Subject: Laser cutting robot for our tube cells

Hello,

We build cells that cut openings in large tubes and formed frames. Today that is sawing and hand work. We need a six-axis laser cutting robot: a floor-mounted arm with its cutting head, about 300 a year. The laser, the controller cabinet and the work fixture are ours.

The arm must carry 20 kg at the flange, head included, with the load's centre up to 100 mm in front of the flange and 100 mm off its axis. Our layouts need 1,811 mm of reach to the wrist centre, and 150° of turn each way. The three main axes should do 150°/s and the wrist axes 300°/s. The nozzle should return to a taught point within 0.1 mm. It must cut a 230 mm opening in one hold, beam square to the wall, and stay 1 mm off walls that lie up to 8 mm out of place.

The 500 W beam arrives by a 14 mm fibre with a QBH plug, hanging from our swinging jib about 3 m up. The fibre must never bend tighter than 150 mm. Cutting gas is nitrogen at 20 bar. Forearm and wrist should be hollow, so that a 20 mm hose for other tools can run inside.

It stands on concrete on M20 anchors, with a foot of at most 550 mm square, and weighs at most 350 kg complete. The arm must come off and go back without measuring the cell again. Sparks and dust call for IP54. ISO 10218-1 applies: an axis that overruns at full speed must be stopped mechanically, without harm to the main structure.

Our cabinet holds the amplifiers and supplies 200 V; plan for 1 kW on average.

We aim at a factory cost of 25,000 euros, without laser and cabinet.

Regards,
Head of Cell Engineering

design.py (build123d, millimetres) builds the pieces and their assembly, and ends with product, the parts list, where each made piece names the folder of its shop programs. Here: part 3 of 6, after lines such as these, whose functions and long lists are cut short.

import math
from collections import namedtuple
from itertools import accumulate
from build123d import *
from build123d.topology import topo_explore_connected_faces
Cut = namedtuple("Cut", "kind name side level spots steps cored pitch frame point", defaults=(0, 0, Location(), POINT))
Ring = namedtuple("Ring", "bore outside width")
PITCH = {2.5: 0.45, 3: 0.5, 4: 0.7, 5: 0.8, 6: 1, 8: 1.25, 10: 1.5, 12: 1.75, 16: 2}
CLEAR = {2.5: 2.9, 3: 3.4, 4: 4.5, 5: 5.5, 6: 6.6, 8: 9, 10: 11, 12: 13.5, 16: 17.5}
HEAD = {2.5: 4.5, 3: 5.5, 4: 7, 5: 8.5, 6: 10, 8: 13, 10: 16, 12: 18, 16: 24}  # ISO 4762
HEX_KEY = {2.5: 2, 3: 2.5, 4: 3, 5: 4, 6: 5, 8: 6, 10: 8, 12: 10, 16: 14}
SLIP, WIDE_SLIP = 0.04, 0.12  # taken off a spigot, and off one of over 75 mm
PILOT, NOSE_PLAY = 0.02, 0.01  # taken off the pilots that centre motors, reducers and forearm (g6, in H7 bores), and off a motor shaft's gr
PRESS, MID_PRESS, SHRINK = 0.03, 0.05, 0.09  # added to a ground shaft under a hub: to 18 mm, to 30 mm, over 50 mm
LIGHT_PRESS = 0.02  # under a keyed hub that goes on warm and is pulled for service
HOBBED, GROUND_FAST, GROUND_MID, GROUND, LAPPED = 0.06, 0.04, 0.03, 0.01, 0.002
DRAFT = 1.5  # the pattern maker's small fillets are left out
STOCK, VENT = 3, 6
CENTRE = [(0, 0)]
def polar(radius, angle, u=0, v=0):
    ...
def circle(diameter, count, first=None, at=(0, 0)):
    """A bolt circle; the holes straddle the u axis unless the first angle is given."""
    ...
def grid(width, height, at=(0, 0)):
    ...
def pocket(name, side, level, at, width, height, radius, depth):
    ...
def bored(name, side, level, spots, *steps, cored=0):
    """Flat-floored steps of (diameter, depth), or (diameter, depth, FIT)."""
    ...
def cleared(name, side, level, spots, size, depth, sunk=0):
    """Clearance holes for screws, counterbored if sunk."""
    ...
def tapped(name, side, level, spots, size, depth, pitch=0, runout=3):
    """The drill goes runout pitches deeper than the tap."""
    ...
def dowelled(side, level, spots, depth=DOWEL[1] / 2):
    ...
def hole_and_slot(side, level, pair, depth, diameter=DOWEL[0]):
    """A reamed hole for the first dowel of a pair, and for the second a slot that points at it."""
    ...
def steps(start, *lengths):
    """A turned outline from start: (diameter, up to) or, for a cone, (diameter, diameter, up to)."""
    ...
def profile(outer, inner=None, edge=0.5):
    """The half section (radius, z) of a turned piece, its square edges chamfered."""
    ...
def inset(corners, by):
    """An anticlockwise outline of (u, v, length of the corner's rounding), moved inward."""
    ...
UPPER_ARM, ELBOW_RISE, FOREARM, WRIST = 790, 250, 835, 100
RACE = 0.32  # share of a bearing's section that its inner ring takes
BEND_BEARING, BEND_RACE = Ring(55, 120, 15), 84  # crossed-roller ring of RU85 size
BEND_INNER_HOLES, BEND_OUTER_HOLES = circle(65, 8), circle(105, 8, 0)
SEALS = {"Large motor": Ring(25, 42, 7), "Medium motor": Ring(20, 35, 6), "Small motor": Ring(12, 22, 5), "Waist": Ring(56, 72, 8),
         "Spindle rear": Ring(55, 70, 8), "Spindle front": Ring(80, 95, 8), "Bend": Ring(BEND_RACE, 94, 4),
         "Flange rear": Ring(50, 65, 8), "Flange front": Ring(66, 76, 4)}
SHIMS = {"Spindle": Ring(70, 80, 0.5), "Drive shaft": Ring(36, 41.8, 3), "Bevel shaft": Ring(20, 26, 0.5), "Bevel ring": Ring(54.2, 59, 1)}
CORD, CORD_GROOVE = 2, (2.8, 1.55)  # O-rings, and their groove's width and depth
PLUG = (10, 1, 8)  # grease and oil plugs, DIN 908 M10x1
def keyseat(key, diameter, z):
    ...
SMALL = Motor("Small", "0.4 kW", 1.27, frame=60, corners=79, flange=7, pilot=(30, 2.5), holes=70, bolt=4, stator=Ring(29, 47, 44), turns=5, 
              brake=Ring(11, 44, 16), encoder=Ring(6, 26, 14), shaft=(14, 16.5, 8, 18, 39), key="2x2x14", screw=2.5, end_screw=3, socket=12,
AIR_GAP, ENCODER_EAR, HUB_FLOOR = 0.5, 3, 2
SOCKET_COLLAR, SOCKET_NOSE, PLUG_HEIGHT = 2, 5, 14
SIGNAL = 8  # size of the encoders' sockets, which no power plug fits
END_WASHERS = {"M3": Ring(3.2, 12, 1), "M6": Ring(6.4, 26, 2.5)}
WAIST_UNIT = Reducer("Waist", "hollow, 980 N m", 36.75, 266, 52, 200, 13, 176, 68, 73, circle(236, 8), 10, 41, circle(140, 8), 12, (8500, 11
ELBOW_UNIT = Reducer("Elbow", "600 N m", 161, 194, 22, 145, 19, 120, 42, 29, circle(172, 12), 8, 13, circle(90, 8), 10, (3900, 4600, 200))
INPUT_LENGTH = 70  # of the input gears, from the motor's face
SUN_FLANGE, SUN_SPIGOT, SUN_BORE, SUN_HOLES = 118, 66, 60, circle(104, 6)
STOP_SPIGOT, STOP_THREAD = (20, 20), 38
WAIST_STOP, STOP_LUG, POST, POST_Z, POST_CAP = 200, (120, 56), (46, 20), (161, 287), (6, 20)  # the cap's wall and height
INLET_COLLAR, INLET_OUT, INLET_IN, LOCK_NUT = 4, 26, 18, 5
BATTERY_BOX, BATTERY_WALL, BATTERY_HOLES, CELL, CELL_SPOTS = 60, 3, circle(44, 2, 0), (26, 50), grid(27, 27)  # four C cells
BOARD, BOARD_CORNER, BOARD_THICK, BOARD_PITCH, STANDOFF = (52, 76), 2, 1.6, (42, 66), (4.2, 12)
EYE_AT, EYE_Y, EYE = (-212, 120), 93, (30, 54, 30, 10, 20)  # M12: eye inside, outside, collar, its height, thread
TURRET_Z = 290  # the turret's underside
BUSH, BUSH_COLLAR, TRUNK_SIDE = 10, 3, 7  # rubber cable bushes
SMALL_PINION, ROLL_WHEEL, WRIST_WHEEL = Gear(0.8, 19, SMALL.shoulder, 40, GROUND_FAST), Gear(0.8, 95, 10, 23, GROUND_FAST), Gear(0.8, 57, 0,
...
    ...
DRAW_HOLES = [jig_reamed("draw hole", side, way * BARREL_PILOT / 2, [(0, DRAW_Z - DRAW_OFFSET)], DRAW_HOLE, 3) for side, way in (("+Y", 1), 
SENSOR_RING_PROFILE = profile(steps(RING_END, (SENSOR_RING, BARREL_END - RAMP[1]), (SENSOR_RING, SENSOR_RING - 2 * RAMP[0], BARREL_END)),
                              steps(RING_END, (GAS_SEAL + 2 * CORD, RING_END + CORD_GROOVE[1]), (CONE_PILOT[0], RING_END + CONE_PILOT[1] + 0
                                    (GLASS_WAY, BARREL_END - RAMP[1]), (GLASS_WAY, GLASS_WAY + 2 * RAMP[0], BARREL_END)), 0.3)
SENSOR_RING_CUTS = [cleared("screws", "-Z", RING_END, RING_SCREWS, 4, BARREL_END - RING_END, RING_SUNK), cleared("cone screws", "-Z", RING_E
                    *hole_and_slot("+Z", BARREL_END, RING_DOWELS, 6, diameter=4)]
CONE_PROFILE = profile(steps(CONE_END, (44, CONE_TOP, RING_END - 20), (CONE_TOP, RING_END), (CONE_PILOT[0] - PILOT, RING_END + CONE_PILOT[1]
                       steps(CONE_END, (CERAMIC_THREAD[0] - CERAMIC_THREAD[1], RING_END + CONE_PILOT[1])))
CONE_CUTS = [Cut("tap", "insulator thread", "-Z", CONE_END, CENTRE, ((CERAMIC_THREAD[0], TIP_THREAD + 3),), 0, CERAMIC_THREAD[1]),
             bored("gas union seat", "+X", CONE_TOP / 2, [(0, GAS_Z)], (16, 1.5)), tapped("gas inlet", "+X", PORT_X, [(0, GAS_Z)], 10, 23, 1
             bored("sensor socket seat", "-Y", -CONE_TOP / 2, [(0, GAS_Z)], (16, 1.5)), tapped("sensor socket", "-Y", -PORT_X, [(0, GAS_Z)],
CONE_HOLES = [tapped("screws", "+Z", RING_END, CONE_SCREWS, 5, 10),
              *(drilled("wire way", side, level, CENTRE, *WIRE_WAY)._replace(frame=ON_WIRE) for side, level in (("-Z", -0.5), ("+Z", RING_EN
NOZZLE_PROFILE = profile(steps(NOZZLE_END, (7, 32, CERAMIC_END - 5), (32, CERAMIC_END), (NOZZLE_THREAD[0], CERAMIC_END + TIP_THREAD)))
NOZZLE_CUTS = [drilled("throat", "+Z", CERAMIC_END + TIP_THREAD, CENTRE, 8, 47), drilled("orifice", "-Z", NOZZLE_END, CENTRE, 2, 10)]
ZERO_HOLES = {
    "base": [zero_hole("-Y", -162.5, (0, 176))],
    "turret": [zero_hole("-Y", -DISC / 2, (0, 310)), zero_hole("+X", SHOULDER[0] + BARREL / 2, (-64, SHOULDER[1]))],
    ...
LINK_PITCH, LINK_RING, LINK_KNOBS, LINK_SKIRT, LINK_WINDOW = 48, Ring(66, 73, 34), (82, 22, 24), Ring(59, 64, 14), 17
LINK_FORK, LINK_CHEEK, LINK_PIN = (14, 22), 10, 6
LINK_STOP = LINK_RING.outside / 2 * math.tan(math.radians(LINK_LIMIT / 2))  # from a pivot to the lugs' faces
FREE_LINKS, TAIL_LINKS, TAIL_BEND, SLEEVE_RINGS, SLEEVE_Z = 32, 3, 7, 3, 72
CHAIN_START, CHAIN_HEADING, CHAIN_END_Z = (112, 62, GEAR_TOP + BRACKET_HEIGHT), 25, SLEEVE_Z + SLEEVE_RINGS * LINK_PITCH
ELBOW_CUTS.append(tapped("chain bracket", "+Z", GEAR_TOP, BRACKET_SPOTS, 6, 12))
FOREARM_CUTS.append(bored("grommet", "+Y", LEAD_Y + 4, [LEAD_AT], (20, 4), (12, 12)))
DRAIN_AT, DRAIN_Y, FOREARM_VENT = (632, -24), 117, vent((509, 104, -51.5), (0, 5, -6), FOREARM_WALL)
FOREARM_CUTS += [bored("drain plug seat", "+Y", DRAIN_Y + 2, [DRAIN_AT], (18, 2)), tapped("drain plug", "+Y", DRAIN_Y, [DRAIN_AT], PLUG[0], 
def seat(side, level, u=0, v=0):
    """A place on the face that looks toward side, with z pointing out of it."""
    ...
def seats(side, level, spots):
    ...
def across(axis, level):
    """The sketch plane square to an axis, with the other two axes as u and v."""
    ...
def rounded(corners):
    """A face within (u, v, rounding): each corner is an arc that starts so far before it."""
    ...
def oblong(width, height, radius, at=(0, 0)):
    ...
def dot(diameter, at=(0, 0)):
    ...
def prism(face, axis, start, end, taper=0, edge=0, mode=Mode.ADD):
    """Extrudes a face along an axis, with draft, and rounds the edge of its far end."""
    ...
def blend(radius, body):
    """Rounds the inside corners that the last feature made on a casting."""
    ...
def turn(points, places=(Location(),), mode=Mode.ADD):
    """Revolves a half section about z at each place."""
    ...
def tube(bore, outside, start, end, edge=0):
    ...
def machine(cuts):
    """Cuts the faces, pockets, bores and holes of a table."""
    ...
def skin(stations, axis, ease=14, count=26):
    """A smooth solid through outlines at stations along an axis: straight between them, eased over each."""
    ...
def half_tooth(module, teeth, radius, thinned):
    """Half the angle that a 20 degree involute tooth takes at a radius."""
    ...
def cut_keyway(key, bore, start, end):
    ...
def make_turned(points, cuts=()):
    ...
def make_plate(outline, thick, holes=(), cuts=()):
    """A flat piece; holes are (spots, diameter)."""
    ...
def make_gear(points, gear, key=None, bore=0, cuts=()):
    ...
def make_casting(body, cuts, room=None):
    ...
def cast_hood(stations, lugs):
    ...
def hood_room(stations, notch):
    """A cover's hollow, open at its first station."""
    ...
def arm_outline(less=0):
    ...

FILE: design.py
def cast_upper_arm():
    with BuildPart() as casting:
        for face in (ARM_IN, ARM_OUT):
            prism(arm_outline(), "Y", ARM_PARTING, face, ARM_TAPER, ARM_ROUND)
        prism(dot(ARM_RIM[0] + 4, ARM_HOLES[2][:2]), "Y", ARM_IN - 2, ARM_IN + ARM_RIM[1], 25)
        for hub in ARM_HUBS:
            prism(dot(hub.recess, (0, hub.z)), "Y", ARM_OUT, ARM_SEAT - ARM_WEB - STOCK, ARM_TAPER, 8, Mode.SUBTRACT)
            prism(dot(hub.unit.pilot, (0, hub.z)), "Y", ARM_IN, ARM_SEAT + 4 + STOCK, 10, 3, Mode.SUBTRACT)
    return casting.part


def upper_arm_room(prints=6):
    """The hollow, and the holes by which its core is held."""
    with BuildPart() as room:
        prism(arm_outline(ARM_WALL + 3), "Y", ARM_OUT + ARM_WALL, ARM_IN - ARM_WALL)
        fillet(room.faces().filter_by(Axis.Y).edges(), ARM_WALL)
        for end, keep in zip(ARM_HOLLOW, (Keep.TOP, Keep.BOTTOM)):
            split(bisect_by=across("Z", end), keep=keep)
        for diameter, at in [*((hub.recess + 2 * ARM_WEB, (0, hub.z)) for hub in ARM_HUBS), *((STOP_SPIGOT[0] + 2 * ARM_WALL, at) for at in ARM_STOPS)]:
            prism(dot(diameter, at), "Y", ARM_OUT, ARM_IN, mode=Mode.SUBTRACT)
        for *at, diameter in ARM_HOLES:
            prism(dot(diameter + 1, tuple(at)), "Y", ARM_IN - ARM_WALL, ARM_IN + prints, ARM_TAPER)
        prism(dot(ARM_BACK_HOLE[2] + 1, ARM_BACK_HOLE[:2]), "Y", ARM_OUT + ARM_WALL, ARM_OUT - prints, ARM_TAPER)
    return room.part


def make_upper_arm():
    return make_casting(cast_upper_arm(), ARM_CUTS + ZERO_HOLES["upper arm"], upper_arm_room())

def make_hub_cap(hub):
    return make_plate(dot(hub.recess + CAP_LAP), CAP_THICK, [(cap_holes(hub), CLEAR[5])])


def clamp_outline(low, high):
    """What lies between two heights of the clamp."""
    length, middle = CLAMP_X[1] - CLAMP_X[0], sum(CLAMP_X) / 2
    with BuildSketch() as outline:
        add(oblong(length, CLAMP_TOP, 3, (middle, CLAMP_TOP / 2)))
        if low:
            add(dot(CLAMP_ARCH, CONDUIT_WAY[:2]))
        add(oblong(length, high - low, 0, (middle, (low + high) / 2)), mode=Mode.INTERSECT)
        for x, height, diameter in CLAMP_WAYS:
            add(dot(diameter + 2 * LINER, (x, height)), mode=Mode.SUBTRACT)
    return outline.face()


def make_harness_clamp(cuts=CLAMP_CUTS):
    return make_plate(clamp_outline(0, CLAMP_SPLIT), CLAMP_THICK, cuts=cuts)


def make_clamp_cap(cuts=CLAMP_CAP_CUTS):
    return make_plate(clamp_outline(CLAMP_SPLIT, CLAMP_SPLIT + CLAMP_ARCH), CLAMP_THICK, cuts=cuts)


# ================================================================ elbow
def cast_elbow_housing():
    lean = (CABLE_BOSS[0] + BOSS_SIZE) * math.tan(math.radians(DRAFT))
    with BuildPart() as boss:
        prism(oblong(2 * BOSS_SIZE, BOSS_SIZE, BOSS_SIZE / 2, (CABLE_BOSS[0] - BOSS_SIZE / 2, CABLE_BOSS[1])), "X", *BOSS_X)
        prism(rounded([(0, CABLE_BOSS[1] - BOSS_SIZE / 2 - lean, 0), (CABLE_BOSS[0], CABLE_BOSS[1] - BOSS_SIZE / 2, 0), (CABLE_BOSS[0], CABLE_BOSS[1] + BOSS_SIZE / 2, 0),
                       (0, CABLE_BOSS[1] + BOSS_SIZE / 2 + lean, 0)]), "X", *BOSS_X)
        prism(rounded([(BOSS_X[0], CASE_HALF - 20, 0), (BOSS_X[1], CASE_HALF - 20, 0), (BOSS_X[1] - lean, CABLE_BOSS[0] + BOSS_SIZE, 0), (BOSS_X[0] + lean, CABLE_BOSS[0] + BOSS_SIZE, 0)]),
              "Z", 0, ELBOW_RISE, mode=Mode.INTERSECT)
    with BuildPart() as casting:
        prism(rounded(ELBOW_PLATE), "Y", MOTOR_Y, REDUCER_Y - STOCK, DRAFT, 5)
        for way in (1, -1):
            prism(rounded(GEAR_BLOCK), "Y", MOTOR_Y, way * BLOCK_HALF, DRAFT, BLOCK_ROUND)
            prism(rounded(GEAR_CASE), "Y", MOTOR_Y, way * CASE_HALF, DRAFT, 4)
        add(boss.part)
        blend(3, casting)
        prism(oblong(*PLATE_POCKET[0]), "Y", REDUCER_Y - STOCK, REDUCER_Y + PLATE_POCKET[1], 5, 4, Mode.SUBTRACT)
        prism(dot(ELBOW_UNIT.pilot - 2 * STOCK), "Y", REDUCER_Y - STOCK, REDUCER_Y + ELBOW_UNIT.depth - STOCK, 5, 4, Mode.SUBTRACT)
        prism(dot(PILLAR_FOOT, BOX_PILLARS[1]), "Y", MOTOR_Y, CASE_HALF, DRAFT)
        at, width, height, proud = BLOCK_RIB
        prism(oblong(width + 4, height, width / 2, at), "Y", BLOCK_HALF, BLOCK_HALF + proud, 20, 3)
        at, width, height, deep = BLOCK_DIMPLE
        prism(oblong(width, height, 12, at), "Y", BLOCK_HALF, BLOCK_HALF - deep, 20, 3, Mode.SUBTRACT)
        front, fall = GEAR_FACE + 5.5, 2 * BLOCK_HALF * math.tan(math.radians(DRAFT))
        prism(rounded([(front, MOTOR_Y, 0), (front - fall, MOTOR_Y - 2 * BLOCK_HALF, 0), (2 * front, MOTOR_Y, 0), (front - fall, MOTOR_Y + 2 * BLOCK_HALF, 0)]), "Z", 0, GEAR_TOP, mode=Mode.SUBTRACT)
    return casting.part


def elbow_room(prints=10):
    with BuildPart() as room:
        prism(oblong(*BLOCK_ROOM[1:], BLOCK_ROOM[0]), "X", *ROOM_X)
        fillet(room.faces().filter_by(Axis.X).edges(), 6)
        prism(dot(ROOM_MOUTH, ROLL_AXIS), "X", ROOM_X[1] - 6, GEAR_FACE + prints)
        width = ADAPTER_WIDTH - 2 * STOCK
        prism(oblong(width, CHAMBER_LENGTH - 2 * STOCK, width / 2, CHAMBER_AT), "X", GEAR_FACE + prints, GEAR_FLOOR + STOCK, edge=4)
        prism(dot(BOSS_BORE, CABLE_BOSS), "X", GEAR_FACE + prints, BOSS_X[0] + 8, edge=6)
        prism(dot(BOSS_BORE - 2, CROSS_WAY), "Y", CABLE_BOSS[0], REDUCER_Y - STOCK)
        prism(dot(BOSS_BORE - 2, CROSS_WAY), "Y", REDUCER_Y - STOCK, REDUCER_Y - prints / 3, 3)
    return room.part


def make_elbow_housing():
    return make_casting(cast_elbow_housing(), ELBOW_CUTS + ZERO_HOLES["elbow"], elbow_room())


def make_elbow_cover():
    return make_casting(cast_hood(ELBOW_COVER, ELBOW_LUGS), ELBOW_COVER_CUTS, hood_room(ELBOW_COVER, ELBOW_NOTCH))


def make_cover_gasket():
    with BuildSketch() as outline:
        for by, mode in zip(GASKET_EDGES, (Mode.ADD, Mode.SUBTRACT)):
            add(rounded(inset(ELBOW_COVER[0][1], by)), mode=mode)
        add([dot(LUG, lug) for lug in ELBOW_LUGS])
        add(oblong(*ELBOW_NOTCH[0]), mode=Mode.SUBTRACT)
    return make_plate(outline.face(), COVER_GASKET, [(ELBOW_LUGS, CLEAR[5])])


def adapter_outline():
    width = ADAPTER_WIDTH - CAGE_PLAY
    with BuildSketch() as outline:
        with Locations((0, ROLL_MOTOR_Z)):
            Circle(width / 2)
            Rectangle(width, ADAPTER_TOP - ROLL_MOTOR_Z, align=(Align.CENTER, Align.MIN))
        fillet(outline.vertices().group_by(Axis.Y)[-1], 6)
    return outline.face()


def seal_track(aside=0):
    """What lies within the middle line of the adapter's O-ring, or within a line so far outside it."""
    beyond = OPENING_LAND + aside
    return oblong(MOTOR_OPENING + 2 * beyond, MOTOR_OPENING + 2 * beyond, MOTOR_CORNER + beyond, (0, ROLL_MOTOR_Z))


def make_motor_adapter():
    width, depth = CORD_GROOVE
    with BuildPart() as piece:
        prism(adapter_outline(), "Z", 0, ADAPTER_THICK)
        with BuildSketch():
            add(seal_track(width / 2))
            add(seal_track(-width / 2), mode=Mode.SUBTRACT)
        extrude(amount=depth, mode=Mode.SUBTRACT)
        machine(ADAPTER_CUTS)
    return piece.part


def bridge_outline():
    return oblong(*BRIDGE[:2], 9, BRIDGE_AT)


def make_bridge():
    return make_plate(bridge_outline(), BRIDGE[2], cuts=BRIDGE_CUTS)


def make_cage_pillar():
    return make_turned(CAGE_PILLAR_PROFILE)


def gear_cover_outline():
    with BuildSketch() as outline:
        add(oblong(2 * CASE_HALF - 2, ELBOW_RISE - 13, 12, (0, (ELBOW_RISE + 13) / 2)))
        add(dot(2 * BLOCK_HALF, ROLL_AXIS))
        fillet(outline.vertices().filter_by_position(Axis.Y, LAY_Z[0], ELBOW_RISE - 1), 30)
    return outline.face()


def make_gear_cover():
    with BuildPart() as piece:
        prism(gear_cover_outline(), "Z", 0, COVER_THICK)
        prism(dot(COVER_BOSS, ROLL_AXIS), "Z", COVER_THICK, COVER_FRONT - GEAR_FACE)
        machine(GEAR_COVER_CUTS + FOOT_PORT)
    return piece.part


def make_spindle():
    return make_turned(SPINDLE_PROFILE, SPINDLE_CUTS)


def make_bearing_cap():
    return make_turned(BEARING_CAP_PROFILE, BEARING_CAP_CUTS)


def make_layshaft():
    return make_gear(LAYSHAFT_PROFILE, LAY_PINION, cuts=LAYSHAFT_CUTS)


def make_small_pinion():
    return make_gear(SMALL_PINION_PROFILE, SMALL_PINION, SMALL.key, SMALL.nose)


def make_roll_wheel():
    return make_gear(ROLL_WHEEL_PROFILE, ROLL_WHEEL, "4x4x10", WHEEL_BORE)


def make_lay_wheel():
    return make_gear(LAY_WHEEL_PROFILE, LAY_WHEEL, "4x4x10", WHEEL_BORE)


def make_roll_gear():
    return make_gear(ROLL_GEAR_PROFILE, ROLL_GEAR, "8x7x12", SPINDLE_SEAT)


BOX_RELIEF, BOX_SEAM = BEND + SHEET + 1, SHEET + 0.3  # the corner seams are filled with sealant before painting
GROMMET_WALL = 3


def make_junction_box():
    """A tray in the elbow's frame: two channels that cross."""
    outer = BEND + SHEET
    (x, z), (width, height) = BOX_AT, BOX_SIZE

    def channel(middle, span):
        half = [(span / 2, 0, outer), (span / 2, BOX_DEPTH, 0), (span / 2 - SHEET, BOX_DEPTH, 0), (span / 2 - SHEET, SHEET, BEND)]
        return [(middle + way * u, CASE_HALF + v, r) for way in (1, -1) for u, v, r in half[::way]]

    with BuildPart() as piece:
        prism(rounded(channel(x, width)), "Z", z - height / 2 + BOX_RELIEF, z + height / 2 - BOX_RELIEF)
        prism(rounded([(v, u, r) for u, v, r in channel(z, height)]), "X", x - width / 2 + BOX_RELIEF, x + width / 2 - BOX_RELIEF)
        for way in (1, -1):
            for wall in (oblong(SHEET, height - 2 * BOX_SEAM, 0, (x + way * (width - SHEET) / 2, z)), oblong(width - 2 * BOX_SEAM, SHEET, 0, (x, z + way * (height - SHEET) / 2))):
                prism(wall, "Y", CASE_HALF + BOX_RELIEF, CASE_HALF + BOX_DEPTH)
        machine([bored("floor", "-Y", CASE_HALF, spots, (diameter, SHEET)) for spots, diameter in BOX_HOLES])
        machine([bored("grommet", "+X", x + width / 2, [at], (cable + 2 * GROMMET_WALL, SHEET)) for *at, cable in BOX_GLANDS])
        machine([bored("grommet", "-X", x - width / 2, [LAMP_GLAND[:2]], (LAMP_GLAND[2] + 2 * GROMMET_WALL, SHEET))])
    return piece.part


BOX_HOLES = [(BOX_PILLARS + [BOX_EARTH], CLEAR[5]), (TERMINAL_SCREWS, CLEAR[3]), ([BOX_WINDOW[0]], BOX_WINDOW[1]), (grid(*BOARD_PITCH, BOX_BOARD), STANDOFF[0])]
LID_HOLES = [(BOX_PILLARS, CLEAR[5]), ([LAMP_AT], LAMP[2])]
LID_Y = CASE_HALF + SHEET + PILLAR


def make_box_lid():
    face, (low, high) = LID_Y + LID_THICK, LID_Z
    with BuildPart() as piece:
        prism(rounded([(LID_Y, low, 0), (face, low, 0), (face, high, 2 * LID_THICK), (face - LID_LIP, high, 0), (face - LID_LIP, high - LID_THICK, 0), (LID_Y, high - LID_THICK, LID_THICK)]), "X", *LID_X)
        machine([bored("face", "+Y", face, spots, (diameter, LID_THICK)) for spots, diameter in LID_HOLES])
    return piece.part


# ================================================================ forearm and wrist
def cast_forearm():
    return skin(FOREARM_SKIN, "X", 30, 44)


def forearm_room(prints=1):
    stations = [(NECK_FLOOR + STOCK - 1, NECK), (FOREARM_SKIN[1][0] + 4, FOREARM_SKIN[1][1]), (FOREARM_SKIN[2][0] + 4, FOREARM_SKIN[2][1]), (FOREARM_END + STOCK + 1, SECTION)]
    with BuildPart() as room:
        add(skin([(x, inset(corners, FOREARM_WALL)) for x, corners in stations], "X", 30, 30))
        turn(tube(0, RIM_BOSS[0], -RIM_BOSS[1], 2 * STOCK), seats("+X", FOREARM_END, CASE_SCREWS + CASE_DOWELS), Mode.SUBTRACT)
        prism(dot(PASSAGE - 2 * STOCK), "X", NECK_FLOOR + STOCK, NECK_X - STOCK - prints)
    return room.part


def make_forearm():
    return make_casting(cast_forearm(), FOREARM_CUTS + ZERO_HOLES["forearm"] + [FOREARM_VENT], forearm_room())


def neck_flat(tight=0):
    return oblong(PASSAGE, PASSAGE - 2 * (NECK_FLAT + tight), 0, (0, PASSAGE / 2))


def make_neck_ring():
    with BuildSketch() as outline:
        Circle(NECK_RING.outside / 2)
        Circle(NECK_RING.bore / 2, mode=Mode.SUBTRACT)
        add(neck_flat())
    return make_plate(outline.face(), NECK_RING.width, [(SPINDLE_HOLES, CLEAR[6])])


def make_motor_plate():
    return make_plate(rounded(SECTION), PLATE_THICK, cuts=MOTOR_PLATE_CUTS)


def make_guide_tube():
    return make_turned(tube(PASSAGE, GUIDE, 0, GUIDE_LENGTH))


def cast_wrist_case():
    parting, reach = BEAM_IN - STOCK, 110
    fall, back, front = reach * math.tan(math.radians(DRAFT)), CASE_X - 5.5, CASE_X + 59
    with BuildSketch() as beam:
        add(oblong(FOREARM - CASE_X, BEAM_WIDTH, 0, ((FOREARM + CASE_X) / 2, 0)))
        with Locations(Pos(*BEND_AXIS) * Rot(0, 0, 180)):
            Circle(BEAM_DISC / 2)
        fillet(beam.vertices().filter_by_position(Axis.X, CASE_X + 1, FOREARM), BEAM_BLEND)
        fillet(beam.vertices().group_by(Axis.X)[0], 30)
    with BuildPart() as casting:
        add(skin(NOSE_SKIN, "X", 10, 14))
        prism(rounded([(back, parting, 0), (back + fall, parting - reach, 0), (front - fall, parting - reach, 0), (front, parting, 0), (front - fall, parting + reach, 0), (back + fall, parting + reach, 0)]),
              "Z", -reach, reach, mode=Mode.INTERSECT)
        prism(beam.face(), "Y", parting, BEAM_OUT, ARM_TAPER, BEAM_ROUND)
        prism(dot(BEND_CHAMBER - 2 * STOCK, BEND_AXIS), "Y", BEAM_OUT, parting, ARM_TAPER, mode=Mode.SUBTRACT)
    return casting.part


def wrist_case_room(prints=1):
    back = CASE_X - 2 * STOCK
    with BuildPart() as room:
        prism(dot(PASSAGE - 2 * STOCK), "X", back, CASE_X + 60 + prints)
        for section, end in CASE_ROOMS:
            prism(oblong(*section), "X", back, end, edge=5)
        for reach in (-75, 70):
            prism(oblong(prints + 10, 130, 0, (back - prints / 2 - 1, 0)), "Y", BEAM_IN - STOCK, BEAM_IN + reach, DRAFT)
    return room.part


def make_wrist_case():
    return make_casting(cast_wrist_case(), WRIST_CASE_CUTS + KEEPER_THREADS + ZERO_HOLES["wrist case"], wrist_case_room())


def make_keeper():
    width, height, radius = KEEPER_ROOM
    with BuildSketch() as outline:
        add(oblong(width - 1, height - 1, radius - 0.5, KEEPER_AT))
        add([dot(SHAFT_BEARING.outside - 0.5, spot) for spot in SHAFT_SPOTS])
    return make_plate(outline.face(), KEEPER_THICK, [(SHAFT_SPOTS, SHAFT_BEARING.outside - 8), (KEEPER_SCREWS, CLEAR[5])])


def make_wrist_wheel():
    return make_gear(WRIST_WHEEL_PROFILE, WRIST_WHEEL, "5x5x14", WRIST_BORE, WRIST_WHEEL_CUTS)


def make_bend_shim():
    return make_plate(dot(BEND_SHIM.outside), BEND_SHIM.width, [(CENTRE, BEND_SHIM.bore), (BEND_OUTER_HOLES, CLEAR[5])])


def make_bevel_spacer():
    return make_turned(BEVEL_SPACER_PROFILE)


def make_wrist_cover():
    return make_turned(WRIST_COVER_PROFILE, WRIST_COVER_CUTS)


def make_bevel_cartridge():
    return make_turned(CARTRIDGE_PROFILE, CARTRIDGE_CUTS)


def cast_wrist_housing():
    back, front = WRIST_X[0] - STOCK - 0.5, WRIST_X[1] + STOCK + 0.5
    fall = WRIST_BARREL * math.tan(math.radians(DRAFT))
    with BuildPart() as casting:
        prism(dot(WRIST_BARREL), "X", back - 1, front + 1)
        prism(rounded([(back, 0, 0), (back + fall, -WRIST_BARREL, 0), (front - fall, -WRIST_BARREL, 0), (front, 0, 0), (front - fall, WRIST_BARREL, 0), (back + fall, WRIST_BARREL, 0)]),
              "Z", -WRIST_BARREL, WRIST_BARREL, mode=Mode.INTERSECT)
        prism(dot(WRIST_BOSS), "Y", 0, BEAM_IN + STOCK, DRAFT)
        blend(2, casting)
    return casting.part


def wrist_room(prints=1):
    with BuildPart() as room:
        prism(dot(WRIST_CORED), "X", WRIST_X[0] - STOCK - prints, WRIST_X[1] + STOCK + prints)
    return room.part


def make_wrist_housing():
    return make_casting(cast_wrist_housing(), WRIST_CUTS + ZERO_HOLES["wrist"], wrist_room())


def make_flange():
    return make_turned(FLANGE_PROFILE, FLANGE_CUTS)


def make_retainer():
    return make_turned(RETAINER_PROFILE, RETAINER_CUTS)


# ================================================================ motors
def make_motor_housing(motor):
    with BuildPart() as piece:
        turn(motor.housing)
        prism(oblong(motor.frame, motor.frame, 0), "Z", motor.joint_z, motor.pilot[1], mode=Mode.INTERSECT)
        machine(motor.housing_cuts)
    return piece.part


def make_motor_shield(motor):
    return make_turned(motor.shield, motor.shield_cuts)


def make_motor_shaft(motor):
    return make_turned(motor.shaft, motor.shaft_cuts)


# ================================================================ cutting head
def make_tool_block():
    with BuildPart() as piece:
        prism(oblong(*TOOL_BLOCK[:2], 4), "Z", 0, TOOL_BLOCK[2])
        prism(dot(PASSAGE - SLIP), "Z", 0, -TOOL_SPIGOT)
        machine(TOOL_BLOCK_CUTS + ZERO_HOLES["tool block"])
    return piece.part


def make_back_plate(cuts=BACK_PLATE_CUTS):
    return make_plate(rounded(BACK_PLATE), BACK_THICK, [(TOOL_SCREWS + SLIDE_SCREWS, CLEAR[8]), BACK_WINDOWS], cuts)


HEAD_BRACKET_SPOTS = [(BEAM[0] + way * reach, z) for way, z in ((-1, SLEEVE_Z), (1, CHAIN_END_Z)) for reach in BRACKET_HOLES]
HEAD_BODY_SPOTS = [(BEAM[0] + u, v) for u, v in BODY_SCREWS]

HEAD_DOWELS = [(BEAM[0] + u, v) for u, v in BODY_DOWELS]
HEAD_PLATE_CUTS = [Cut("plunge", "counterbores", "-Z", 0, CARRIAGE_SCREWS, ((HEAD[6] + 1, SUNK_M6),)), cleared("carriage screws", "-Z", SUNK_M6, CARRIAGE_SCREWS, 6, HEAD_PLATE_THICK - SUNK_M6),
                   tapped("head screws", "-Z", 0, HEAD_BODY_SPOTS, 5, HEAD_PLATE_THICK + 2),
                   *(pocket("lightening pocket", "+Z", HEAD_PLATE_THICK, *size, 9, 8) for size in HEAD_POCKETS),
                   tapped("chain bracket", "-Z", 0, HEAD_BRACKET_SPOTS, 6, HEAD_PLATE_THICK + 2), dowelled("-Z", 0, HEAD_DOWELS, HEAD_PLATE_THICK + 0.5),
                   *hole_and_slot("+Z", HEAD_PLATE_THICK, CARRIAGE_DOWELS, HEAD_PLATE_THICK + 0.5)]


def make_head_plate(cuts=HEAD_PLATE_CUTS):
    return make_plate(rounded(HEAD_PLATE), HEAD_PLATE_THICK, cuts=cuts)


def head_body_outline():
    return oblong(BODY_WIDTH, BODY_WIDTH / 2 + BRACKET_HEIGHT, BODY_CORNER, (0, (BODY_WIDTH / 2 - BRACKET_HEIGHT) / 2))


def make_head_body():
    with BuildPart() as piece:
        prism(head_body_outline(), "Z", *BODY_Z)
        machine(BODY_CUTS)
    return piece.part


def make_collimator():
    return make_turned(COLLIMATOR_PROFILE, COLLIMATOR_CUTS)


def make_focus_barrel():
    return make_turned(BARREL_PROFILE, BARREL_CUTS + DRAW_HOLES)


def make_sensor_ring():
    return make_turned(SENSOR_RING_PROFILE, SENSOR_RING_CUTS)


def make_focus_slider():
    return make_plate(oblong(*FOCUS_SLIDER[:2], 4), FOCUS_SLIDER[2], [(CENTRE, CLEAR[4])])


def make_sensor_cone():
    return make_turned(CONE_PROFILE, CONE_CUTS + CONE_HOLES)


def make_nozzle():
    return make_turned(NOZZLE_PROFILE, NOZZLE_CUTS)


# ================================================================ bought parts
def hexagon(flats):
    with BuildSketch() as sketch:
        RegularPolygon(flats / 2, 6, major_radius=False)
    return sketch.face()


def make_ring(ring, edge=0):
    return make_turned(tube(ring.bore, ring.outside, 0, ring.width, edge))


def make_screw(size, length, button=False):
    """ISO 4762, or ISO 7380 with a button head."""
    shank, lead = size / 2, min(0.6, 0.12 * size)
    head = [(0.95 * size, 0), (0.95 * size, 0.12 * size), (0.7 * size, 0.38 * size), (0.38 * size, 0.55 * size)] if button else [(HEAD[size] / 2, 0), (HEAD[size] / 2, 0.9 * size), (HEAD[size] / 2 - 0.09 * size, size)]
    top = head[-1][1]
    with BuildPart() as piece:
        turn([(0, -length), (shank - lead, -length), (shank, lead - length), (shank, 0), *head, (0, top)])
        prism(hexagon(0.6 * size if button else HEX_KEY[size]), "Z", 0.45 * top, top, mode=Mode.SUBTRACT)
    return piece.part


def make_oil_plug():
    with BuildPart() as piece:
        turn(profile(steps(-PLUG[2], (PLUG[0], 0), (14, 3))))
        prism(hexagon(5), "Z", -2, 3, mode=Mode.SUBTRACT)
    return piece.part


def make_dowel(diameter, length, edge=0.3):
    return make_turned(tube(0, diameter, 0, length, edge))


def make_set_screw(size, length, point=0.6):
    """Its socket's face is z = 0; point: the length of its tip's 90 degree cone."""
    with BuildPart() as piece:
        turn([(0, -length), (size / 2 - point, -length), (size / 2, point - length), (size / 2, 0), (0, 0)])
        prism(hexagon(size / 2), "Z", -size / 2, 0, mode=Mode.SUBTRACT)
    return piece.part


def make_stop_buffer():
    wall, height = POST_CAP
    with BuildPart() as piece:
        prism(oblong(*(size + 2 * wall for size in POST), wall), "Z", 0, height, edge=1)
        prism(oblong(*(size - 0.4 for size in POST), 0), "Z", 0, height, mode=Mode.SUBTRACT)
    return piece.part


def make_key(key):
    """It lies on the floor of its keyseat, x = 0."""
    with BuildPart() as piece:
        prism(oblong(key.width, key.length, key.width / 2), "X", 0, key.height)
    return piece.part


def make_eye_bolt():
    inside, outside, collar, height, length = EYE
    with BuildPart() as piece:
        turn(profile(steps(-length, (12, 0), (collar, 4), (collar, 16, height))))
        with Locations(Pos(0, 0, outside / 2 - 1) * Rot(90, 0, 0)):
            Torus((inside + outside) / 4, (outside - inside) / 4)
    return piece.part


def race(ring):
    return ring.bore + RACE * (ring.outside - ring.bore)


def make_inner_ring(ring):
    return make_ring(Ring(ring.bore, race(ring), ring.width))


def make_outer_ring(ring):
    return make_ring(Ring(race(ring) + 0.2, ring.outside, ring.width), 0.3)


def make_seal(ring):
    """DIN 3760: a cup with its lip on the shaft."""
    lip, rim, width = ring.bore / 2, ring.outside / 2, ring.width
    return make_turned([(lip + 0.8, 0), (rim, 0), (rim, width - 0.5), (rim - 0.5, width), (rim - 1.5, width), (rim - 1.5, 1.5), (lip + 2, 1.5), (lip + 1.6, width - 0.5), (lip, width - 0.5), (lip, width - 1.5)])


def make_o_ring(bore, cord):
    with BuildPart() as piece:
        Torus((bore + cord) / 2, cord / 2)
    return piece.part


def make_adapter_seal():
    track = lift(CORD_GROOVE[1] / 2) * seal_track().outer_wire()
    with BuildPart() as piece:
        with BuildSketch(Plane(track @ 0, z_dir=track % 0)):
            Circle(CORD / 2)
        sweep(path=track)
    return piece.part


def make_stator(m):
    bore, outside = m.stator[:2]
    return make_turned(profile(steps(m.core_z - m.turns, (outside - 6, m.core_z), (outside - 0.06, m.core_top), (outside - 6, m.core_top + m.turns)),
                               steps(m.core_z - m.turns, (bore + 4, m.core_z), (bore, m.core_top), (bore + 4, m.core_top + m.turns)), 0))


def make_bearing_spring(m):
    return make_turned(m.spring)


def make_disc_spring(ring, height):
    """It stands on its inner edge."""
    return make_turned([(ring.bore / 2, 0), (ring.outside / 2, height - ring.width), (ring.outside / 2, height), (ring.bore / 2, ring.width)])


def make_rotor(m):
    return make_turned(tube(m.rotor_seat, m.stator.bore - 2 * AIR_GAP, m.core_z, m.core_top, 0.3))


def threads_of(cuts):
    """The tapped holes of a bought unit."""
    return [{"male": False, "d": cut.steps[0][0], "pitch": cut.pitch, "from": list(place.position), "to": list((place * Pos(0, 0, -cut.steps[0][1])).position)}
            for cut in cuts if cut.kind == "tap" for place in seats(cut.side, cut.level, cut.spots)]


def thread(size, start, end, male=True):
    return {"male": male, "d": size[0], "pitch": size[1], "from": [0, 0, start], "to": [0, 0, end]}


def unit_holes(side, level, spots, size, depth):
    return [Cut("tap", "holes", side, level, spots, ((size, depth),), 0, PITCH[size])]


def brake_cuts(m):
    return unit_holes("-Z", m.brake_z, m.brake_holes, m.screw, 2 * m.screw + 3)


def brake_disc(m, play):
    top = m.brake_z + m.brake.width
    return steps(m.brake_z if play else top - 12, (m.brake.bore + 8 + 2 * play, top - 6 - play), (m.brake.outside - 10 + 2 * play, top - 3 + play), (m.brake.bore + 8 + 2 * play, top if play else top - 2))


def make_brake(m):
    lead_way = pocket("motor lead", "-Z", m.brake_z, (m.lead_x + 2.2, 0), 8, 4, 2, m.brake.width)
    return make_turned(profile(steps(m.brake_z, (m.brake.outside, m.brake_z + m.brake.width)), brake_disc(m, 0.15), 0), [*brake_cuts(m), lead_way])


def make_brake_disc(m):
    outer = brake_disc(m, 0)
    return make_turned(profile(outer, steps(outer[0][1], (m.brake.bore, outer[-1][1])), 0))


def socket_nose(size, at=(0, 0)):
    """The keyed nose of a socket."""
    with BuildSketch() as sketch:
        add(dot(size - 2, at))
        add(oblong(2, 1.2, 0, (at[0], at[1])), mode=Mode.SUBTRACT)
    return sketch.face()


def make_encoder(m):
    back = m.back_z - m.encoder.width
    with BuildPart() as piece:
        turn(tube(HEAD[3] + 1, m.encoder.outside, back, m.back_z, 1))
        prism(oblong(2 * m.screw + 3, m.encoder.outside + 4 * m.screw + 5, m.screw + 1.5), "Z", m.back_z - ENCODER_EAR, m.back_z)
        prism(socket_nose(SIGNAL, m.signal_at), "Z", back - SOCKET_NOSE, back)
        machine([bored("hub", "+Z", m.back_z, CENTRE, (m.encoder.bore + 6.2, m.back_z - m.tail_z + HUB_FLOOR + 0.1)), bored("ears", "+Z", m.back_z, m.encoder_holes, (CLEAR[m.screw], ENCODER_EAR))])
    return piece.part


def make_encoder_hub(m):
    return make_turned(profile(steps(m.tail_z - HUB_FLOOR, (m.encoder.bore + 6, m.back_z - 0.5)), steps(m.tail_z - HUB_FLOOR, (CLEAR[3], m.tail_z), (m.encoder.bore, m.back_z - 0.5)), 0))


def make_socket(size):
    with BuildPart() as piece:
        turn(profile(steps(-6, (size, 0), (size + 2, SOCKET_COLLAR)), edge=0))
        prism(socket_nose(size), "Z", SOCKET_COLLAR, SOCKET_COLLAR + SOCKET_NOSE)
    return piece.part


def boot(size, angled):
    """Where a plug's cable leaves it, along z."""
    return seat("+X", size + 4, 0, PLUG_HEIGHT - 6) if angled else Pos(0, 0, PLUG_HEIGHT + 4)


def make_plug(size, angled):
    with BuildPart() as piece:
        turn(tube(0, size + 2, 0, PLUG_HEIGHT, 0.5))
        turn(tube(0, min(size - 1, 11), -size - 4 if angled else -5, 0), [boot(size, angled)])
        prism(dot(size - 2), "Z", 0, SOCKET_NOSE, mode=Mode.SUBTRACT)
    return piece.part


def o_rings(unit):
    """Bores of the rings on a reducer's case and output faces, each inside its bolt circle."""
    return unit.pilot + 5, unit.hollow + 27


def cut_groove(bore, z, way):
    width, depth = CORD_GROOVE
    turn(tube(bore + CORD - width, bore + CORD + width, *sorted((z, z + way * depth))), mode=Mode.SUBTRACT)


def make_reducer_case(unit):
    bore, end = unit.output + 0.2, unit.height - 6
    with BuildPart() as piece:
        turn(profile(steps(-unit.depth, (unit.pilot - PILOT, 0), (unit.outside, unit.flange), (unit.pilot, end)), steps(-unit.depth, (bore, 3.9), (bore + 12, 16.1), (bore, end))))
        machine([cleared("bolts", "+Z", unit.flange, unit.holes, unit.bolt, unit.flange, unit.flange - unit.grip)])
        cut_groove(o_rings(unit)[0], 0, 1)
    return piece.part


def output_cuts(unit):
    return unit_holes("+Z", unit.height, unit.output_holes, unit.output_bolt, 22)


def make_reducer_output(unit):
    start = -4 if unit is WAIST_UNIT else 2 - unit.depth
    with BuildPart() as piece:
        turn(profile(steps(start, (unit.output - PILOT, 4), (unit.output + 12, 16), (unit.output - PILOT, unit.height)), steps(start, (unit.hollow, unit.height))))
        machine(output_cuts(unit))
        cut_groove(o_rings(unit)[1], unit.height, -1)
    return piece.part


def make_input_gear(unit, m):
    with BuildPart() as piece:
        turn(profile(steps(m.shoulder, (unit.hollow - 1, INPUT_LENGTH)), steps(m.shoulder, (m.nose, m.end + 1), (CLEAR[m.end_screw], INPUT_LENGTH))))
        cut_keyway(m.key, m.nose, m.shoulder, m.end)
    return piece.part


SUN_FACE = TURRET_Z - CENTRE_GEAR_Z
SUN_CUTS = unit_holes("-Z", SUN_FACE, SUN_HOLES, 5, 10)


def make_sun_sleeve():
    return make_turned(profile(steps(SUN_FACE - 3, (SUN_SPIGOT - SLIP, SUN_FACE), (SUN_FLANGE, SUN_FACE + 10), (WAIST_UNIT.hollow - 0.2, 30)), steps(SUN_FACE - 3, (SUN_BORE, 30))), SUN_CUTS)


BEND_CUTS = unit_holes("+Z", BEND_BEARING.width, BEND_OUTER_HOLES, 5, BEND_BEARING.width)


def make_bend_outer():
    seal, width = SEALS["Bend"], BEND_BEARING.width
    return make_turned(profile(steps(0, (BEND_BEARING.outside, width)), steps(0, (seal.outside, seal.width), (BEND_RACE + 0.2, width)), 0.3), BEND_CUTS)


def make_bend_inner():
    return make_turned(tube(BEND_BEARING.bore, BEND_RACE, 0, BEND_BEARING.width, 0.3), [cleared("screws", "+Z", BEND_BEARING.width, BEND_INNER_HOLES, 5, BEND_BEARING.width)])


def hypoid_flank(gears, radius, way):
    """How far along the pinion a flank lies from the middle of its tooth; way is 1 toward the toe."""
    pitch = gears.lead / gears.starts
    return way * (pitch * (0.25 - LAPPED / math.pi) + ((HYPOID_HEAD - HYPOID_DEPTH) / 2 - radius) * math.tan(math.radians(HYPOID_FLANKS[way < 0])))


def hypoid_gap(gears, radius, level, way):
    """The angle to which that flank sweeps the ring's gap, at a radius and so far from the pinion's axis."""
    reach, advance, angles = math.sqrt(max((HYPOID_HEAD / 2) ** 2 - level ** 2, 0)), gears.lead / math.tau, []
    for aside in (reach * k / 60 for k in range(-60, 61)):
        angle = math.asin((HYPOID_OFFSET + aside) / radius)
        flank = HYPOID_X[0] + hypoid_flank(gears, math.hypot(aside, level), way) - advance * math.atan2(aside, level)
        angles.append(angle + (flank - FOREARM + radius * math.cos(angle)) * gears.starts / (advance * gears.teeth))
    return math.degrees(max(angles) if way > 0 else min(angles))


def hypoid_root(gears):
    return gears.y - gears.side * (HYPOID_HEAD / 2 + HYPOID_GAP)


def hypoid_teeth(gears):
    """The ring's spiral teeth, lofted from tip to root."""
    radii, head, sections = [(HYPOID_RING[0] + 0.8 + (HYPOID_RING[1] - HYPOID_RING[0] - 1.6) * k / 4) / 2 for k in range(5)], HYPOID_HEAD / 2, []
    for level in (*(head - HYPOID_DEPTH * share for share in (1, 0.7, 0.4, 0.15)), head + HYPOID_GAP + 0.1):
        front, back = ([Vector(*polar(radius, 180 + gears.side * (hypoid_gap(gears, radius, min(level, head - 0.15 * HYPOID_DEPTH), way) + 360 / gears.teeth * (way < 0))), gears.y - gears.side * level)
                        for radius in radii[::way]] for way in (1, -1))
        sections.append(Face(Wire([Edge.make_spline(front), Edge.make_line(front[-1], back[0]), Edge.make_spline(back), Edge.make_line(back[-1], front[0])])))
    with BuildPart() as tooth:
        loft(sections, ruled=True)
    with PolarLocations(0, gears.teeth):
        add(tooth.part)


def make_bend_ring():
    root, web = hypoid_root(BEND_SET), CARTRIDGE_Y[1] + SUNK_M5
    with BuildPart() as piece:
        turn(profile(steps(BEND_TOP + 1, (HYPOID_RING[1], root)), steps(BEND_TOP + 1, (CARTRIDGE_FLANGE, CARTRIDGE_Y[1]), (CARTRIDGE_NECK + 0.5, web), (HYPOID_RING[0], root)), 0.3))
        machine([bored("screws", "+Z", web, BEND_INNER_HOLES, (HEAD[5] + 0.4, SUNK_M5 - BEND_RING_WEB), (CLEAR[5], SUNK_M5))])
        hypoid_teeth(BEND_SET)
    return piece.part


def spline_section(tight=0):
    with BuildSketch() as section:
        with PolarLocations(SPLINE.bore / 2, SPLINES):
            Rectangle(SPLINE.bore / 2, SPLINE.width + tight)
        Circle(SPLINE.outside / 2, mode=Mode.INTERSECT)
        Circle(SPLINE.bore / 2)
    return section.face()


TWIST_HUB = CARTRIDGE_TOP + SHIMS["Bevel shaft"].width, BEVEL_END + 0.5
TWIST_PULLER = unit_holes("+Z", TWIST_BACK, circle(38, 2), 5, 8)  # for a bridge that bears on the bevel shaft's end


def make_twist_ring():
    root, recess = hypoid_root(TWIST_SET), END_WASHERS["M6"].outside + 1
    with BuildPart() as piece:
        turn(profile(steps(TWIST_HUB[0], (recess, TWIST_HUB[0] + 2), (recess, CARTRIDGE_NECK, root), (HYPOID_RING[1], TWIST_BACK)), steps(TWIST_HUB[0], (SPLINE.bore - 1, TWIST_HUB[1]), (recess, TWIST_BACK)), 0.3))
        prism(spline_section(), "Z", *TWIST_HUB, mode=Mode.SUBTRACT)
        machine(TWIST_PULLER)
        hypoid_teeth(TWIST_SET)
    return piece.part


def make_hypoid_pinion(gears):
    (heel, toe), head, edges = HYPOID_X, HYPOID_HEAD / 2, []
    radii = [head - (HYPOID_DEPTH + HYPOID_GAP) * k / 8 for k in range(9)]
    angle = lambda tooth, radius, way: 360 * (0.5 * (gears.side > 0) + tooth / gears.starts - hypoid_flank(gears, radius, way) / gears.lead)
    arc = lambda radius, first, last: Edge.make_three_point_arc(*(polar(radius, at) for at in (first, (first + last) / 2, last)))
    for k in range(gears.starts):
        rising, falling = (Edge.make_spline([Vector(polar(radius, angle(k, radius, way))) for radius in radii[::-way]]) for way in (1, -1))
        edges += [rising, arc(head, angle(k, head, 1), angle(k, head, -1)), falling, arc(radii[-1], angle(k, radii[-1], -1), angle(k + 1, radii[-1], 1))]
    with BuildPart() as piece:
        turn(profile(steps(CASE_X - TAIL_BEARING.width, (TAIL_BEARING.bore, CASE_X), (TAIL_BEARING.bore + 3, CASE_X + 3), (WRIST_BORE + LIGHT_PRESS, WHEEL_X + WHEEL_LENGTH), (SHAFT_BODY, SHAFT_SEATS[0]),
                           (SHAFT_BEARING.bore, SHAFT_COLLAR_X), (SHAFT_COLLAR, SHAFT_SEATS[1]), (SHAFT_BEARING.bore, SHAFT_END), (SHAFT_BEARING.bore, HYPOID_HEAD + 0.8, SHAFT_END + 3), (HYPOID_HEAD + 0.8, heel)), edge=0.3))
        machine([keyseat("5x5x14", WRIST_BORE + LIGHT_PRESS, WHEEL_X + WHEEL_LENGTH / 2)])
        add(Solid.extrude_linear_with_rotation(across("Z", heel) * Face(Wire(edges)), (0, 0, heel), (0, 0, toe - heel), 360 * (toe - heel) / gears.lead))
    return piece.part


def bevel_point(teeth, mate, height, angle=0, toe=False):
    """A point of the back cone, so many modules above the pitch cone; the apex is the origin."""
    cone = math.atan2(teeth, mate)
    size = BEVEL_MODULE * (1 - toe * BEVEL_FACE / (BEVEL_MODULE * math.hypot(teeth, mate) / 2))
    return Vector(*polar(size * (teeth / 2 + height * math.cos(cone)), angle), size * (mate / 2 - height * math.sin(cone)))


def bevel_rim(teeth, mate):
    """The blank's corners (radius, z): under the toe, the toe's root, the heel's root, under the heel."""
    return [(p.X, p.Z) for p in (bevel_point(teeth, mate, height, 0, toe) for height, toe in ((-1.9, True), (-1.3, True), (-1.3, False), (-1.9, False)))]


def bevel_teeth(teeth, mate):
    """Straight bevel teeth, the first centred on +x."""
    virtual = teeth * math.hypot(teeth, mate) / mate
    flank = [(height, half_tooth(1, virtual, virtual / 2 + height, LAPPED) * virtual / teeth) for height in (-1.6, -0.9, -0.6, -0.3, 0, 0.25, 0.5, 0.75, 0.95)]
    corners = flank + [(height, -angle) for height, angle in flank[::-1]]
    middle = bevel_point(teeth, mate, 0)
    ends = []
    for share in (0.995, 1.005 - BEVEL_FACE / middle.length):
        points = [bevel_point(teeth, mate, *corner) for corner in corners]
        ends.append(Face(Wire.make_polygon([p * (share * middle.dot(middle) / p.dot(middle)) for p in points])))
    with BuildPart() as tooth:
        loft(ends, ruled=True)
    with PolarLocations(0, teeth):
        add(tooth.part)


BEVEL_CUTS = unit_holes("+Z", BEVEL_END, CENTRE, 6, 16)


def make_bevel_pinion():
    rim = bevel_rim(BEVEL_PINION, BEVEL_RING)
    with BuildPart() as piece:
        turn(profile(rim + steps(rim[-1][1], (SHIMS["Bevel shaft"].outside, CARTRIDGE_Y[0] - SHIMS["Bevel shaft"].width), (SHAFT_BEARING.bore, CARTRIDGE_TOP - 0.5)), edge=0))
        prism(spline_section(PRESS), "Z", CARTRIDGE_TOP - 0.5, BEVEL_END)
        machine(BEVEL_CUTS)
        bevel_teeth(BEVEL_PINION, BEVEL_RING)
    return piece.part


def make_bevel_ring():
    rim = bevel_rim(BEVEL_RING, BEVEL_PINION)
    with BuildPart() as piece:
        turn(profile(rim + [(BEVEL_HUB / 2, rim[-1][1] + 3), (BEVEL_HUB / 2, BEVEL_SEAT_X[1] - 1)], steps(rim[0][1], (SEALS["Flange rear"].bore + 0.4, BEVEL_SEAT_X[0]), (BEVEL_SEAT, BEVEL_SEAT_X[1] - 1)), 0))
        cut_keyway("4x4x18", BEVEL_SEAT, *BEVEL_SEAT_X)
        bevel_teeth(BEVEL_RING, BEVEL_PINION)
    return piece.part


def make_ring_nut():
    with BuildPart() as piece:
        turn(profile(steps(0, (RING_NUT.outside, RING_NUT.width - 1), (NUT_NOSE, RING_NUT.width)), steps(0, (RING_NUT.bore, RING_NUT.width)), 0.3))
        with PolarLocations(RING_NUT.outside / 2, 4):
            Box(3, 4, 2 * RING_NUT.width, mode=Mode.SUBTRACT)
    return piece.part


def make_inlet(size, pins):
    """A keyed round panel connector; the panel's face is z = 0."""
    with BuildPart() as piece:
        turn(profile(steps(-INLET_IN, (size, 0), (size + 8, INLET_COLLAR), (size + 2, INLET_OUT))))
        prism(dot(size - 3), "Z", 10, INLET_OUT, mode=Mode.SUBTRACT)
        prism(oblong(2, 2, 0, (size / 2 - 1.5, 0)), "Z", 10, INLET_OUT - 2)
        for spots, diameter in pins:
            turn(tube(0, diameter, 0, 10), seats("+Z", 10, spots))
    return piece.part


def make_nut(size, flats, height):
    with BuildPart() as piece:
        prism(hexagon(flats), "Z", 0, height)
        turn(tube(0, 1.16 * flats, 0, height, 0.075 * flats), mode=Mode.INTERSECT)
        prism(dot(size), "Z", 0, height, mode=Mode.SUBTRACT)
    return piece.part


def make_lock_nut(size):
    with BuildPart() as piece:
        prism(hexagon(size + 5), "Z", -LOCK_NUT, 0)
        prism(dot(size), "Z", -LOCK_NUT, 0, mode=Mode.SUBTRACT)
    return piece.part


BATTERY_ROOM, BATTERY_TOP = BATTERY_BOX - 2 * BATTERY_WALL - 1, CELL[1] + 2 * BATTERY_WALL


def make_battery_box():
    with BuildPart() as piece:
        prism(oblong(BATTERY_BOX, BATTERY_BOX, 14), "Z", 0, BATTERY_TOP)
        prism(oblong(BATTERY_ROOM, BATTERY_ROOM, CELL[0] / 2), "Z", BATTERY_WALL, BATTERY_TOP, mode=Mode.SUBTRACT)
        prism(dot(2 * math.hypot(*CELL_SPOTS[0]) - CELL[0] - 0.1), "Z", BATTERY_WALL, CELL[1])
        machine([bored("screws", "-Z", 0, BATTERY_HOLES, (CLEAR[3], BATTERY_WALL))])
    return piece.part


def make_battery_lid():
    with BuildPart() as piece:
        prism(oblong(BATTERY_BOX, BATTERY_BOX, 14), "Z", BATTERY_TOP, BATTERY_TOP + BATTERY_WALL, edge=2)
        prism(oblong(BATTERY_ROOM, BATTERY_ROOM, CELL[0] / 2), "Z", BATTERY_TOP - BATTERY_WALL, BATTERY_TOP)
    return piece.part


def make_terminal_block():
    with BuildPart() as piece:
        prism(oblong(*TERMINALS[:2], 2, TERMINALS_AT), "Y", CASE_HALF + SHEET, TERMINALS_TOP)
        machine([cleared("screws", "+Y", TERMINALS_TOP, TERMINAL_SCREWS, 3, TERMINALS[2], TERMINALS[2] - TERMINAL_FOOT)])
    return piece.part


def make_lid_gasket():
    outside = [size + 2 for size in BOX_SIZE]
    with BuildPart() as piece:
        prism(oblong(*outside, 0), "Z", 0, GASKET)
        prism(oblong(*(size - 2 * GASKET_WIDTH for size in outside), 0), "Z", 0, GASKET, mode=Mode.SUBTRACT)
    return piece.part


def make_skirt():
    (near, low), (far, high) = ((y, corners[0][1]) for y, corners in TURRET_COVER[:2])
    rise = (high - low) / (far - near) * DISC
    with BuildPart() as piece:
        prism(rounded([(x, y, r if r > 2 else 0) for x, y, r in inset(DECK, -SKIRT[0])]), "Z", DECK_UNDER, DECK_Z + SKIRT[1])
        prism(rounded(DECK), "Z", DECK_UNDER, DECK_Z + SKIRT[1], mode=Mode.SUBTRACT)
        prism(rounded([(near + 1, low - SKIRT[1], 0), (near + DISC, low + rise - SKIRT[1], 0), (near + DISC, low + rise, 0), (near + 1, low, 0)]), "X", -DISC, DISC, mode=Mode.INTERSECT)
    return piece.part


def make_bush(bore, ways=()):
    """A tapered rubber plug with a collar; for cables it is slit, and grips them at (x, y, diameter)."""
    return make_turned(profile(steps(-BUSH, (bore - 1, bore, 1 - BUSH), (bore, -BUSH / 2), (bore, bore + 0.8, -3), (bore + 0.8, 0), (bore + 4, BUSH_COLLAR))),
                       [bored("cable", "+Z", BUSH_COLLAR, [at], (diameter, BUSH + BUSH_COLLAR)) for *at, diameter in ways])


def make_neck_bush():
    with BuildPart() as piece:
        add(make_bush(PASSAGE, [(*polar(SPINDLE_WAYS, 72 * n), LEADS[k]) for n, k in enumerate(WRIST_LEADS)]))
        prism(neck_flat(0.2), "Z", -BUSH, 0, mode=Mode.SUBTRACT)
    return piece.part


TRUNK_WAYS = [(-TRUNK_SIDE, 0, POWER_WAY[2]), (TRUNK_SIDE, 0, SIGNAL_WAY[2])]
TOOL_WAYS = [(2, 11.5, 12), (2, -10, 6)]  # gas hose and sensor lead, in the turret's window
TERMINALS_TOP = CASE_HALF + SHEET + TERMINALS[2]


def make_pillar():
    with BuildPart() as piece:
        prism(hexagon(10), "Z", 0, PILLAR)
        prism(dot(5), "Z", -9, 0)
        prism(dot(5), "Z", PILLAR - 12, PILLAR, mode=Mode.SUBTRACT)
    return piece.part


def make_grommet(cable, wall):
    waist = cable + 2 * GROMMET_WALL
    return make_turned(profile(steps(-wall - 2, (waist - 1, waist + 1.6, -wall), (waist, 0), (waist + 5, 3), (waist, cable + 2, 9)), steps(-wall - 2, (cable, 9))))


def make_liner(cable):
    waist, half = cable + 2 * (LINER + LINER_SQUEEZE), CLAMP_THICK / 2
    return make_turned(profile(steps(-half - LINER, (waist + 3, -half), (waist, half), (waist + 3, half + LINER)), steps(-half - LINER, (cable, half + LINER)), 1))

def make_lead_grommet():
    """Grips and seals each lead in a hole of its own."""
    waist = BOX_WINDOW[1]
    return make_turned(profile(steps(-SHEET - 2, (waist - 1, waist + 1.6, -SHEET), (waist, 0), (waist + 5, 3), (waist, waist - 4, 9))),
                       [bored("lead", "+Z", 9, [(x, -z)], (diameter, SHEET + 11)) for (x, z), diameter in zip(LEAD_SPOTS, LEADS)])


def make_lamp():
    with BuildPart() as piece:
        prism(dot(LAMP[0]), "Z", 0, LAMP[1], edge=LAMP[1] - 1)
        prism(dot(LAMP[2]), "Z", -LAMP[3], LAMP[1] + 2, edge=1.5)
    return piece.part


def make_core_plug(diameter):
    return make_turned(profile(steps(0, (diameter + 1.4, diameter + 0.6, ARM_WALL - 1))), [bored("cup", "+Z", ARM_WALL - 1, CENTRE, (diameter - 3, ARM_WALL - 3))])


def link_knobs():
    knobs, width, length = LINK_KNOBS
    with BuildSketch() as star:
        with PolarLocations(knobs / 3, 6, 30):
            Rectangle(knobs / 2, width)
    with BuildPart() as ring:
        turn(tube(LINK_RING.bore + 1, knobs, (LINK_PITCH - length) / 2, (LINK_PITCH + length) / 2))
        extrude(star.sketch, LINK_PITCH, mode=Mode.INTERSECT)
    return ring.part


def make_chain_sleeve():
    start, end = (LINK_PITCH - LINK_RING.width) / 2, (LINK_PITCH + LINK_RING.width) / 2
    places, knobs = [lift(-k * LINK_PITCH) for k in range(SLEEVE_RINGS)], link_knobs()
    with BuildPart() as piece:
        turn(tube(*LINK_SKIRT[:2], start - (SLEEVE_RINGS - 1) * LINK_PITCH, end + LINK_SKIRT.width - 2))
        turn(tube(LINK_SKIRT.bore, LINK_RING.outside, start, end), places)
        with Locations(*places):
            add(knobs)
    return piece.part


def make_chain_link():
    """Its rear fork takes a pin along y at the origin, its front fork one along x, one pitch along z."""
    start, end = (LINK_PITCH - LINK_RING.width) / 2, (LINK_PITCH + LINK_RING.width) / 2
    knobs, (gap, over), star = LINK_KNOBS[0], LINK_FORK, link_knobs()
    with BuildPart() as piece:
        add(star)
        turn(profile(steps(LINK_STOP, (LINK_RING.outside, LINK_PITCH - LINK_STOP), (LINK_SKIRT.outside, end + LINK_SKIRT.width - 2)),
                     steps(LINK_STOP, (LINK_RING.bore, end - 3), (LINK_SKIRT.bore, end + LINK_SKIRT.width - 2)), 0))
        with Locations((0, 0, -1), (0, 0, LINK_PITCH + 1)), PolarLocations(knobs / 2, 6):
            Box(knobs / 2, LINK_WINDOW, 2 * start + 2, mode=Mode.SUBTRACT)
        with Locations((0, 0, LINK_PITCH / 2)), PolarLocations(LINK_RING.bore / 4 + 0.5, 3, 60):
            Box(LINK_RING.bore / 2 + 1, 3, 8)
        prism(dot(over + 3), "Z", LINK_CHEEK + 1, LINK_PITCH - LINK_CHEEK - 1)
        for axis, z, toward in (("Y", 0, 1), ("X", LINK_PITCH, -1)):
            for side in (1, -1):
                prism(oblong(LINK_CHEEK, 2.4 * LINK_CHEEK, LINK_CHEEK / 2, (0, z + toward * 0.7 * LINK_CHEEK)), axis, side * gap / 2, side * over / 2)
            prism(dot(LINK_PIN + 0.1, (0, z)), axis, -over / 2, over / 2, mode=Mode.SUBTRACT)
    return piece.part


def make_chain_cross():
    gap, over = LINK_FORK
    with BuildPart() as piece:
        Box(gap - 0.1, gap - 0.1, LINK_PIN + 2)
        for axis in "XY":
            prism(dot(LINK_PIN), axis, -over / 2, over / 2)
    return piece.part


def make_chain_bracket(swivel=False):
    """A band round a link's knobs; its foot lies toward -y and reaches along +x. In a swivel the link turns between two lips."""
    outside, half, lips = LINK_KNOBS[0] + 10, LINK_KNOBS[2] / 2 + 0.4, LINK_KNOBS[2] / 2 + 2
    with BuildPart() as piece:
        prism(dot(outside), "Z", -BRACKET_WIDTH / 2, BRACKET_WIDTH / 2)
        prism(rounded([(-24, -BRACKET_HEIGHT, 0), (BRACKET_HOLES[1] + 8, -BRACKET_HEIGHT, 0), (BRACKET_HOLES[1] + 8, BRACKET_FOOT - BRACKET_HEIGHT, 0),
                       (42, BRACKET_FOOT - BRACKET_HEIGHT, 8), (42, 0, 0), (-24, 0, 0)]), "Z", -BRACKET_WIDTH / 2, BRACKET_WIDTH / 2)
        if swivel:
            turn(tube(LINK_RING.outside + 3, outside, -lips, lips))
        prism(dot(LINK_KNOBS[0] + (0.3 if swivel else 0.1)), "Z", -half, half, mode=Mode.SUBTRACT)
        machine([bored("screws", "-Y", -BRACKET_HEIGHT, [(reach, 0) for reach in BRACKET_HOLES], (CLEAR[6], BRACKET_FOOT))])
    return piece.part


SLIDE_SOCKET = (100, -4)
SLIDE_CUTS = unit_holes("-Y", BACK_Y, SLIDE_SCREWS, 8, 18) + [dowelled("-Y", BACK_Y, SLIDE_DOWELS)]
CARRIAGE_CUTS = unit_holes("+Y", CARRIAGE_TOP, CARRIAGE_SCREWS, 6, 14) + [dowelled("+Y", CARRIAGE_TOP, CARRIAGE_DOWELS)]


def carriage(travel, play, mode):
    width, length = CARRIAGE[0] + 2 * play, CARRIAGE[1] + 2 * travel
    prism(oblong(width + 12, length, 0, CARRIAGE_AT), "Y", CARRIAGE_FOOT - play, CARRIAGE_FOOT + 6 + play, mode=mode)
    prism(oblong(width, length, 0, CARRIAGE_AT), "Y", CARRIAGE_FOOT, CARRIAGE_TOP, mode=mode)
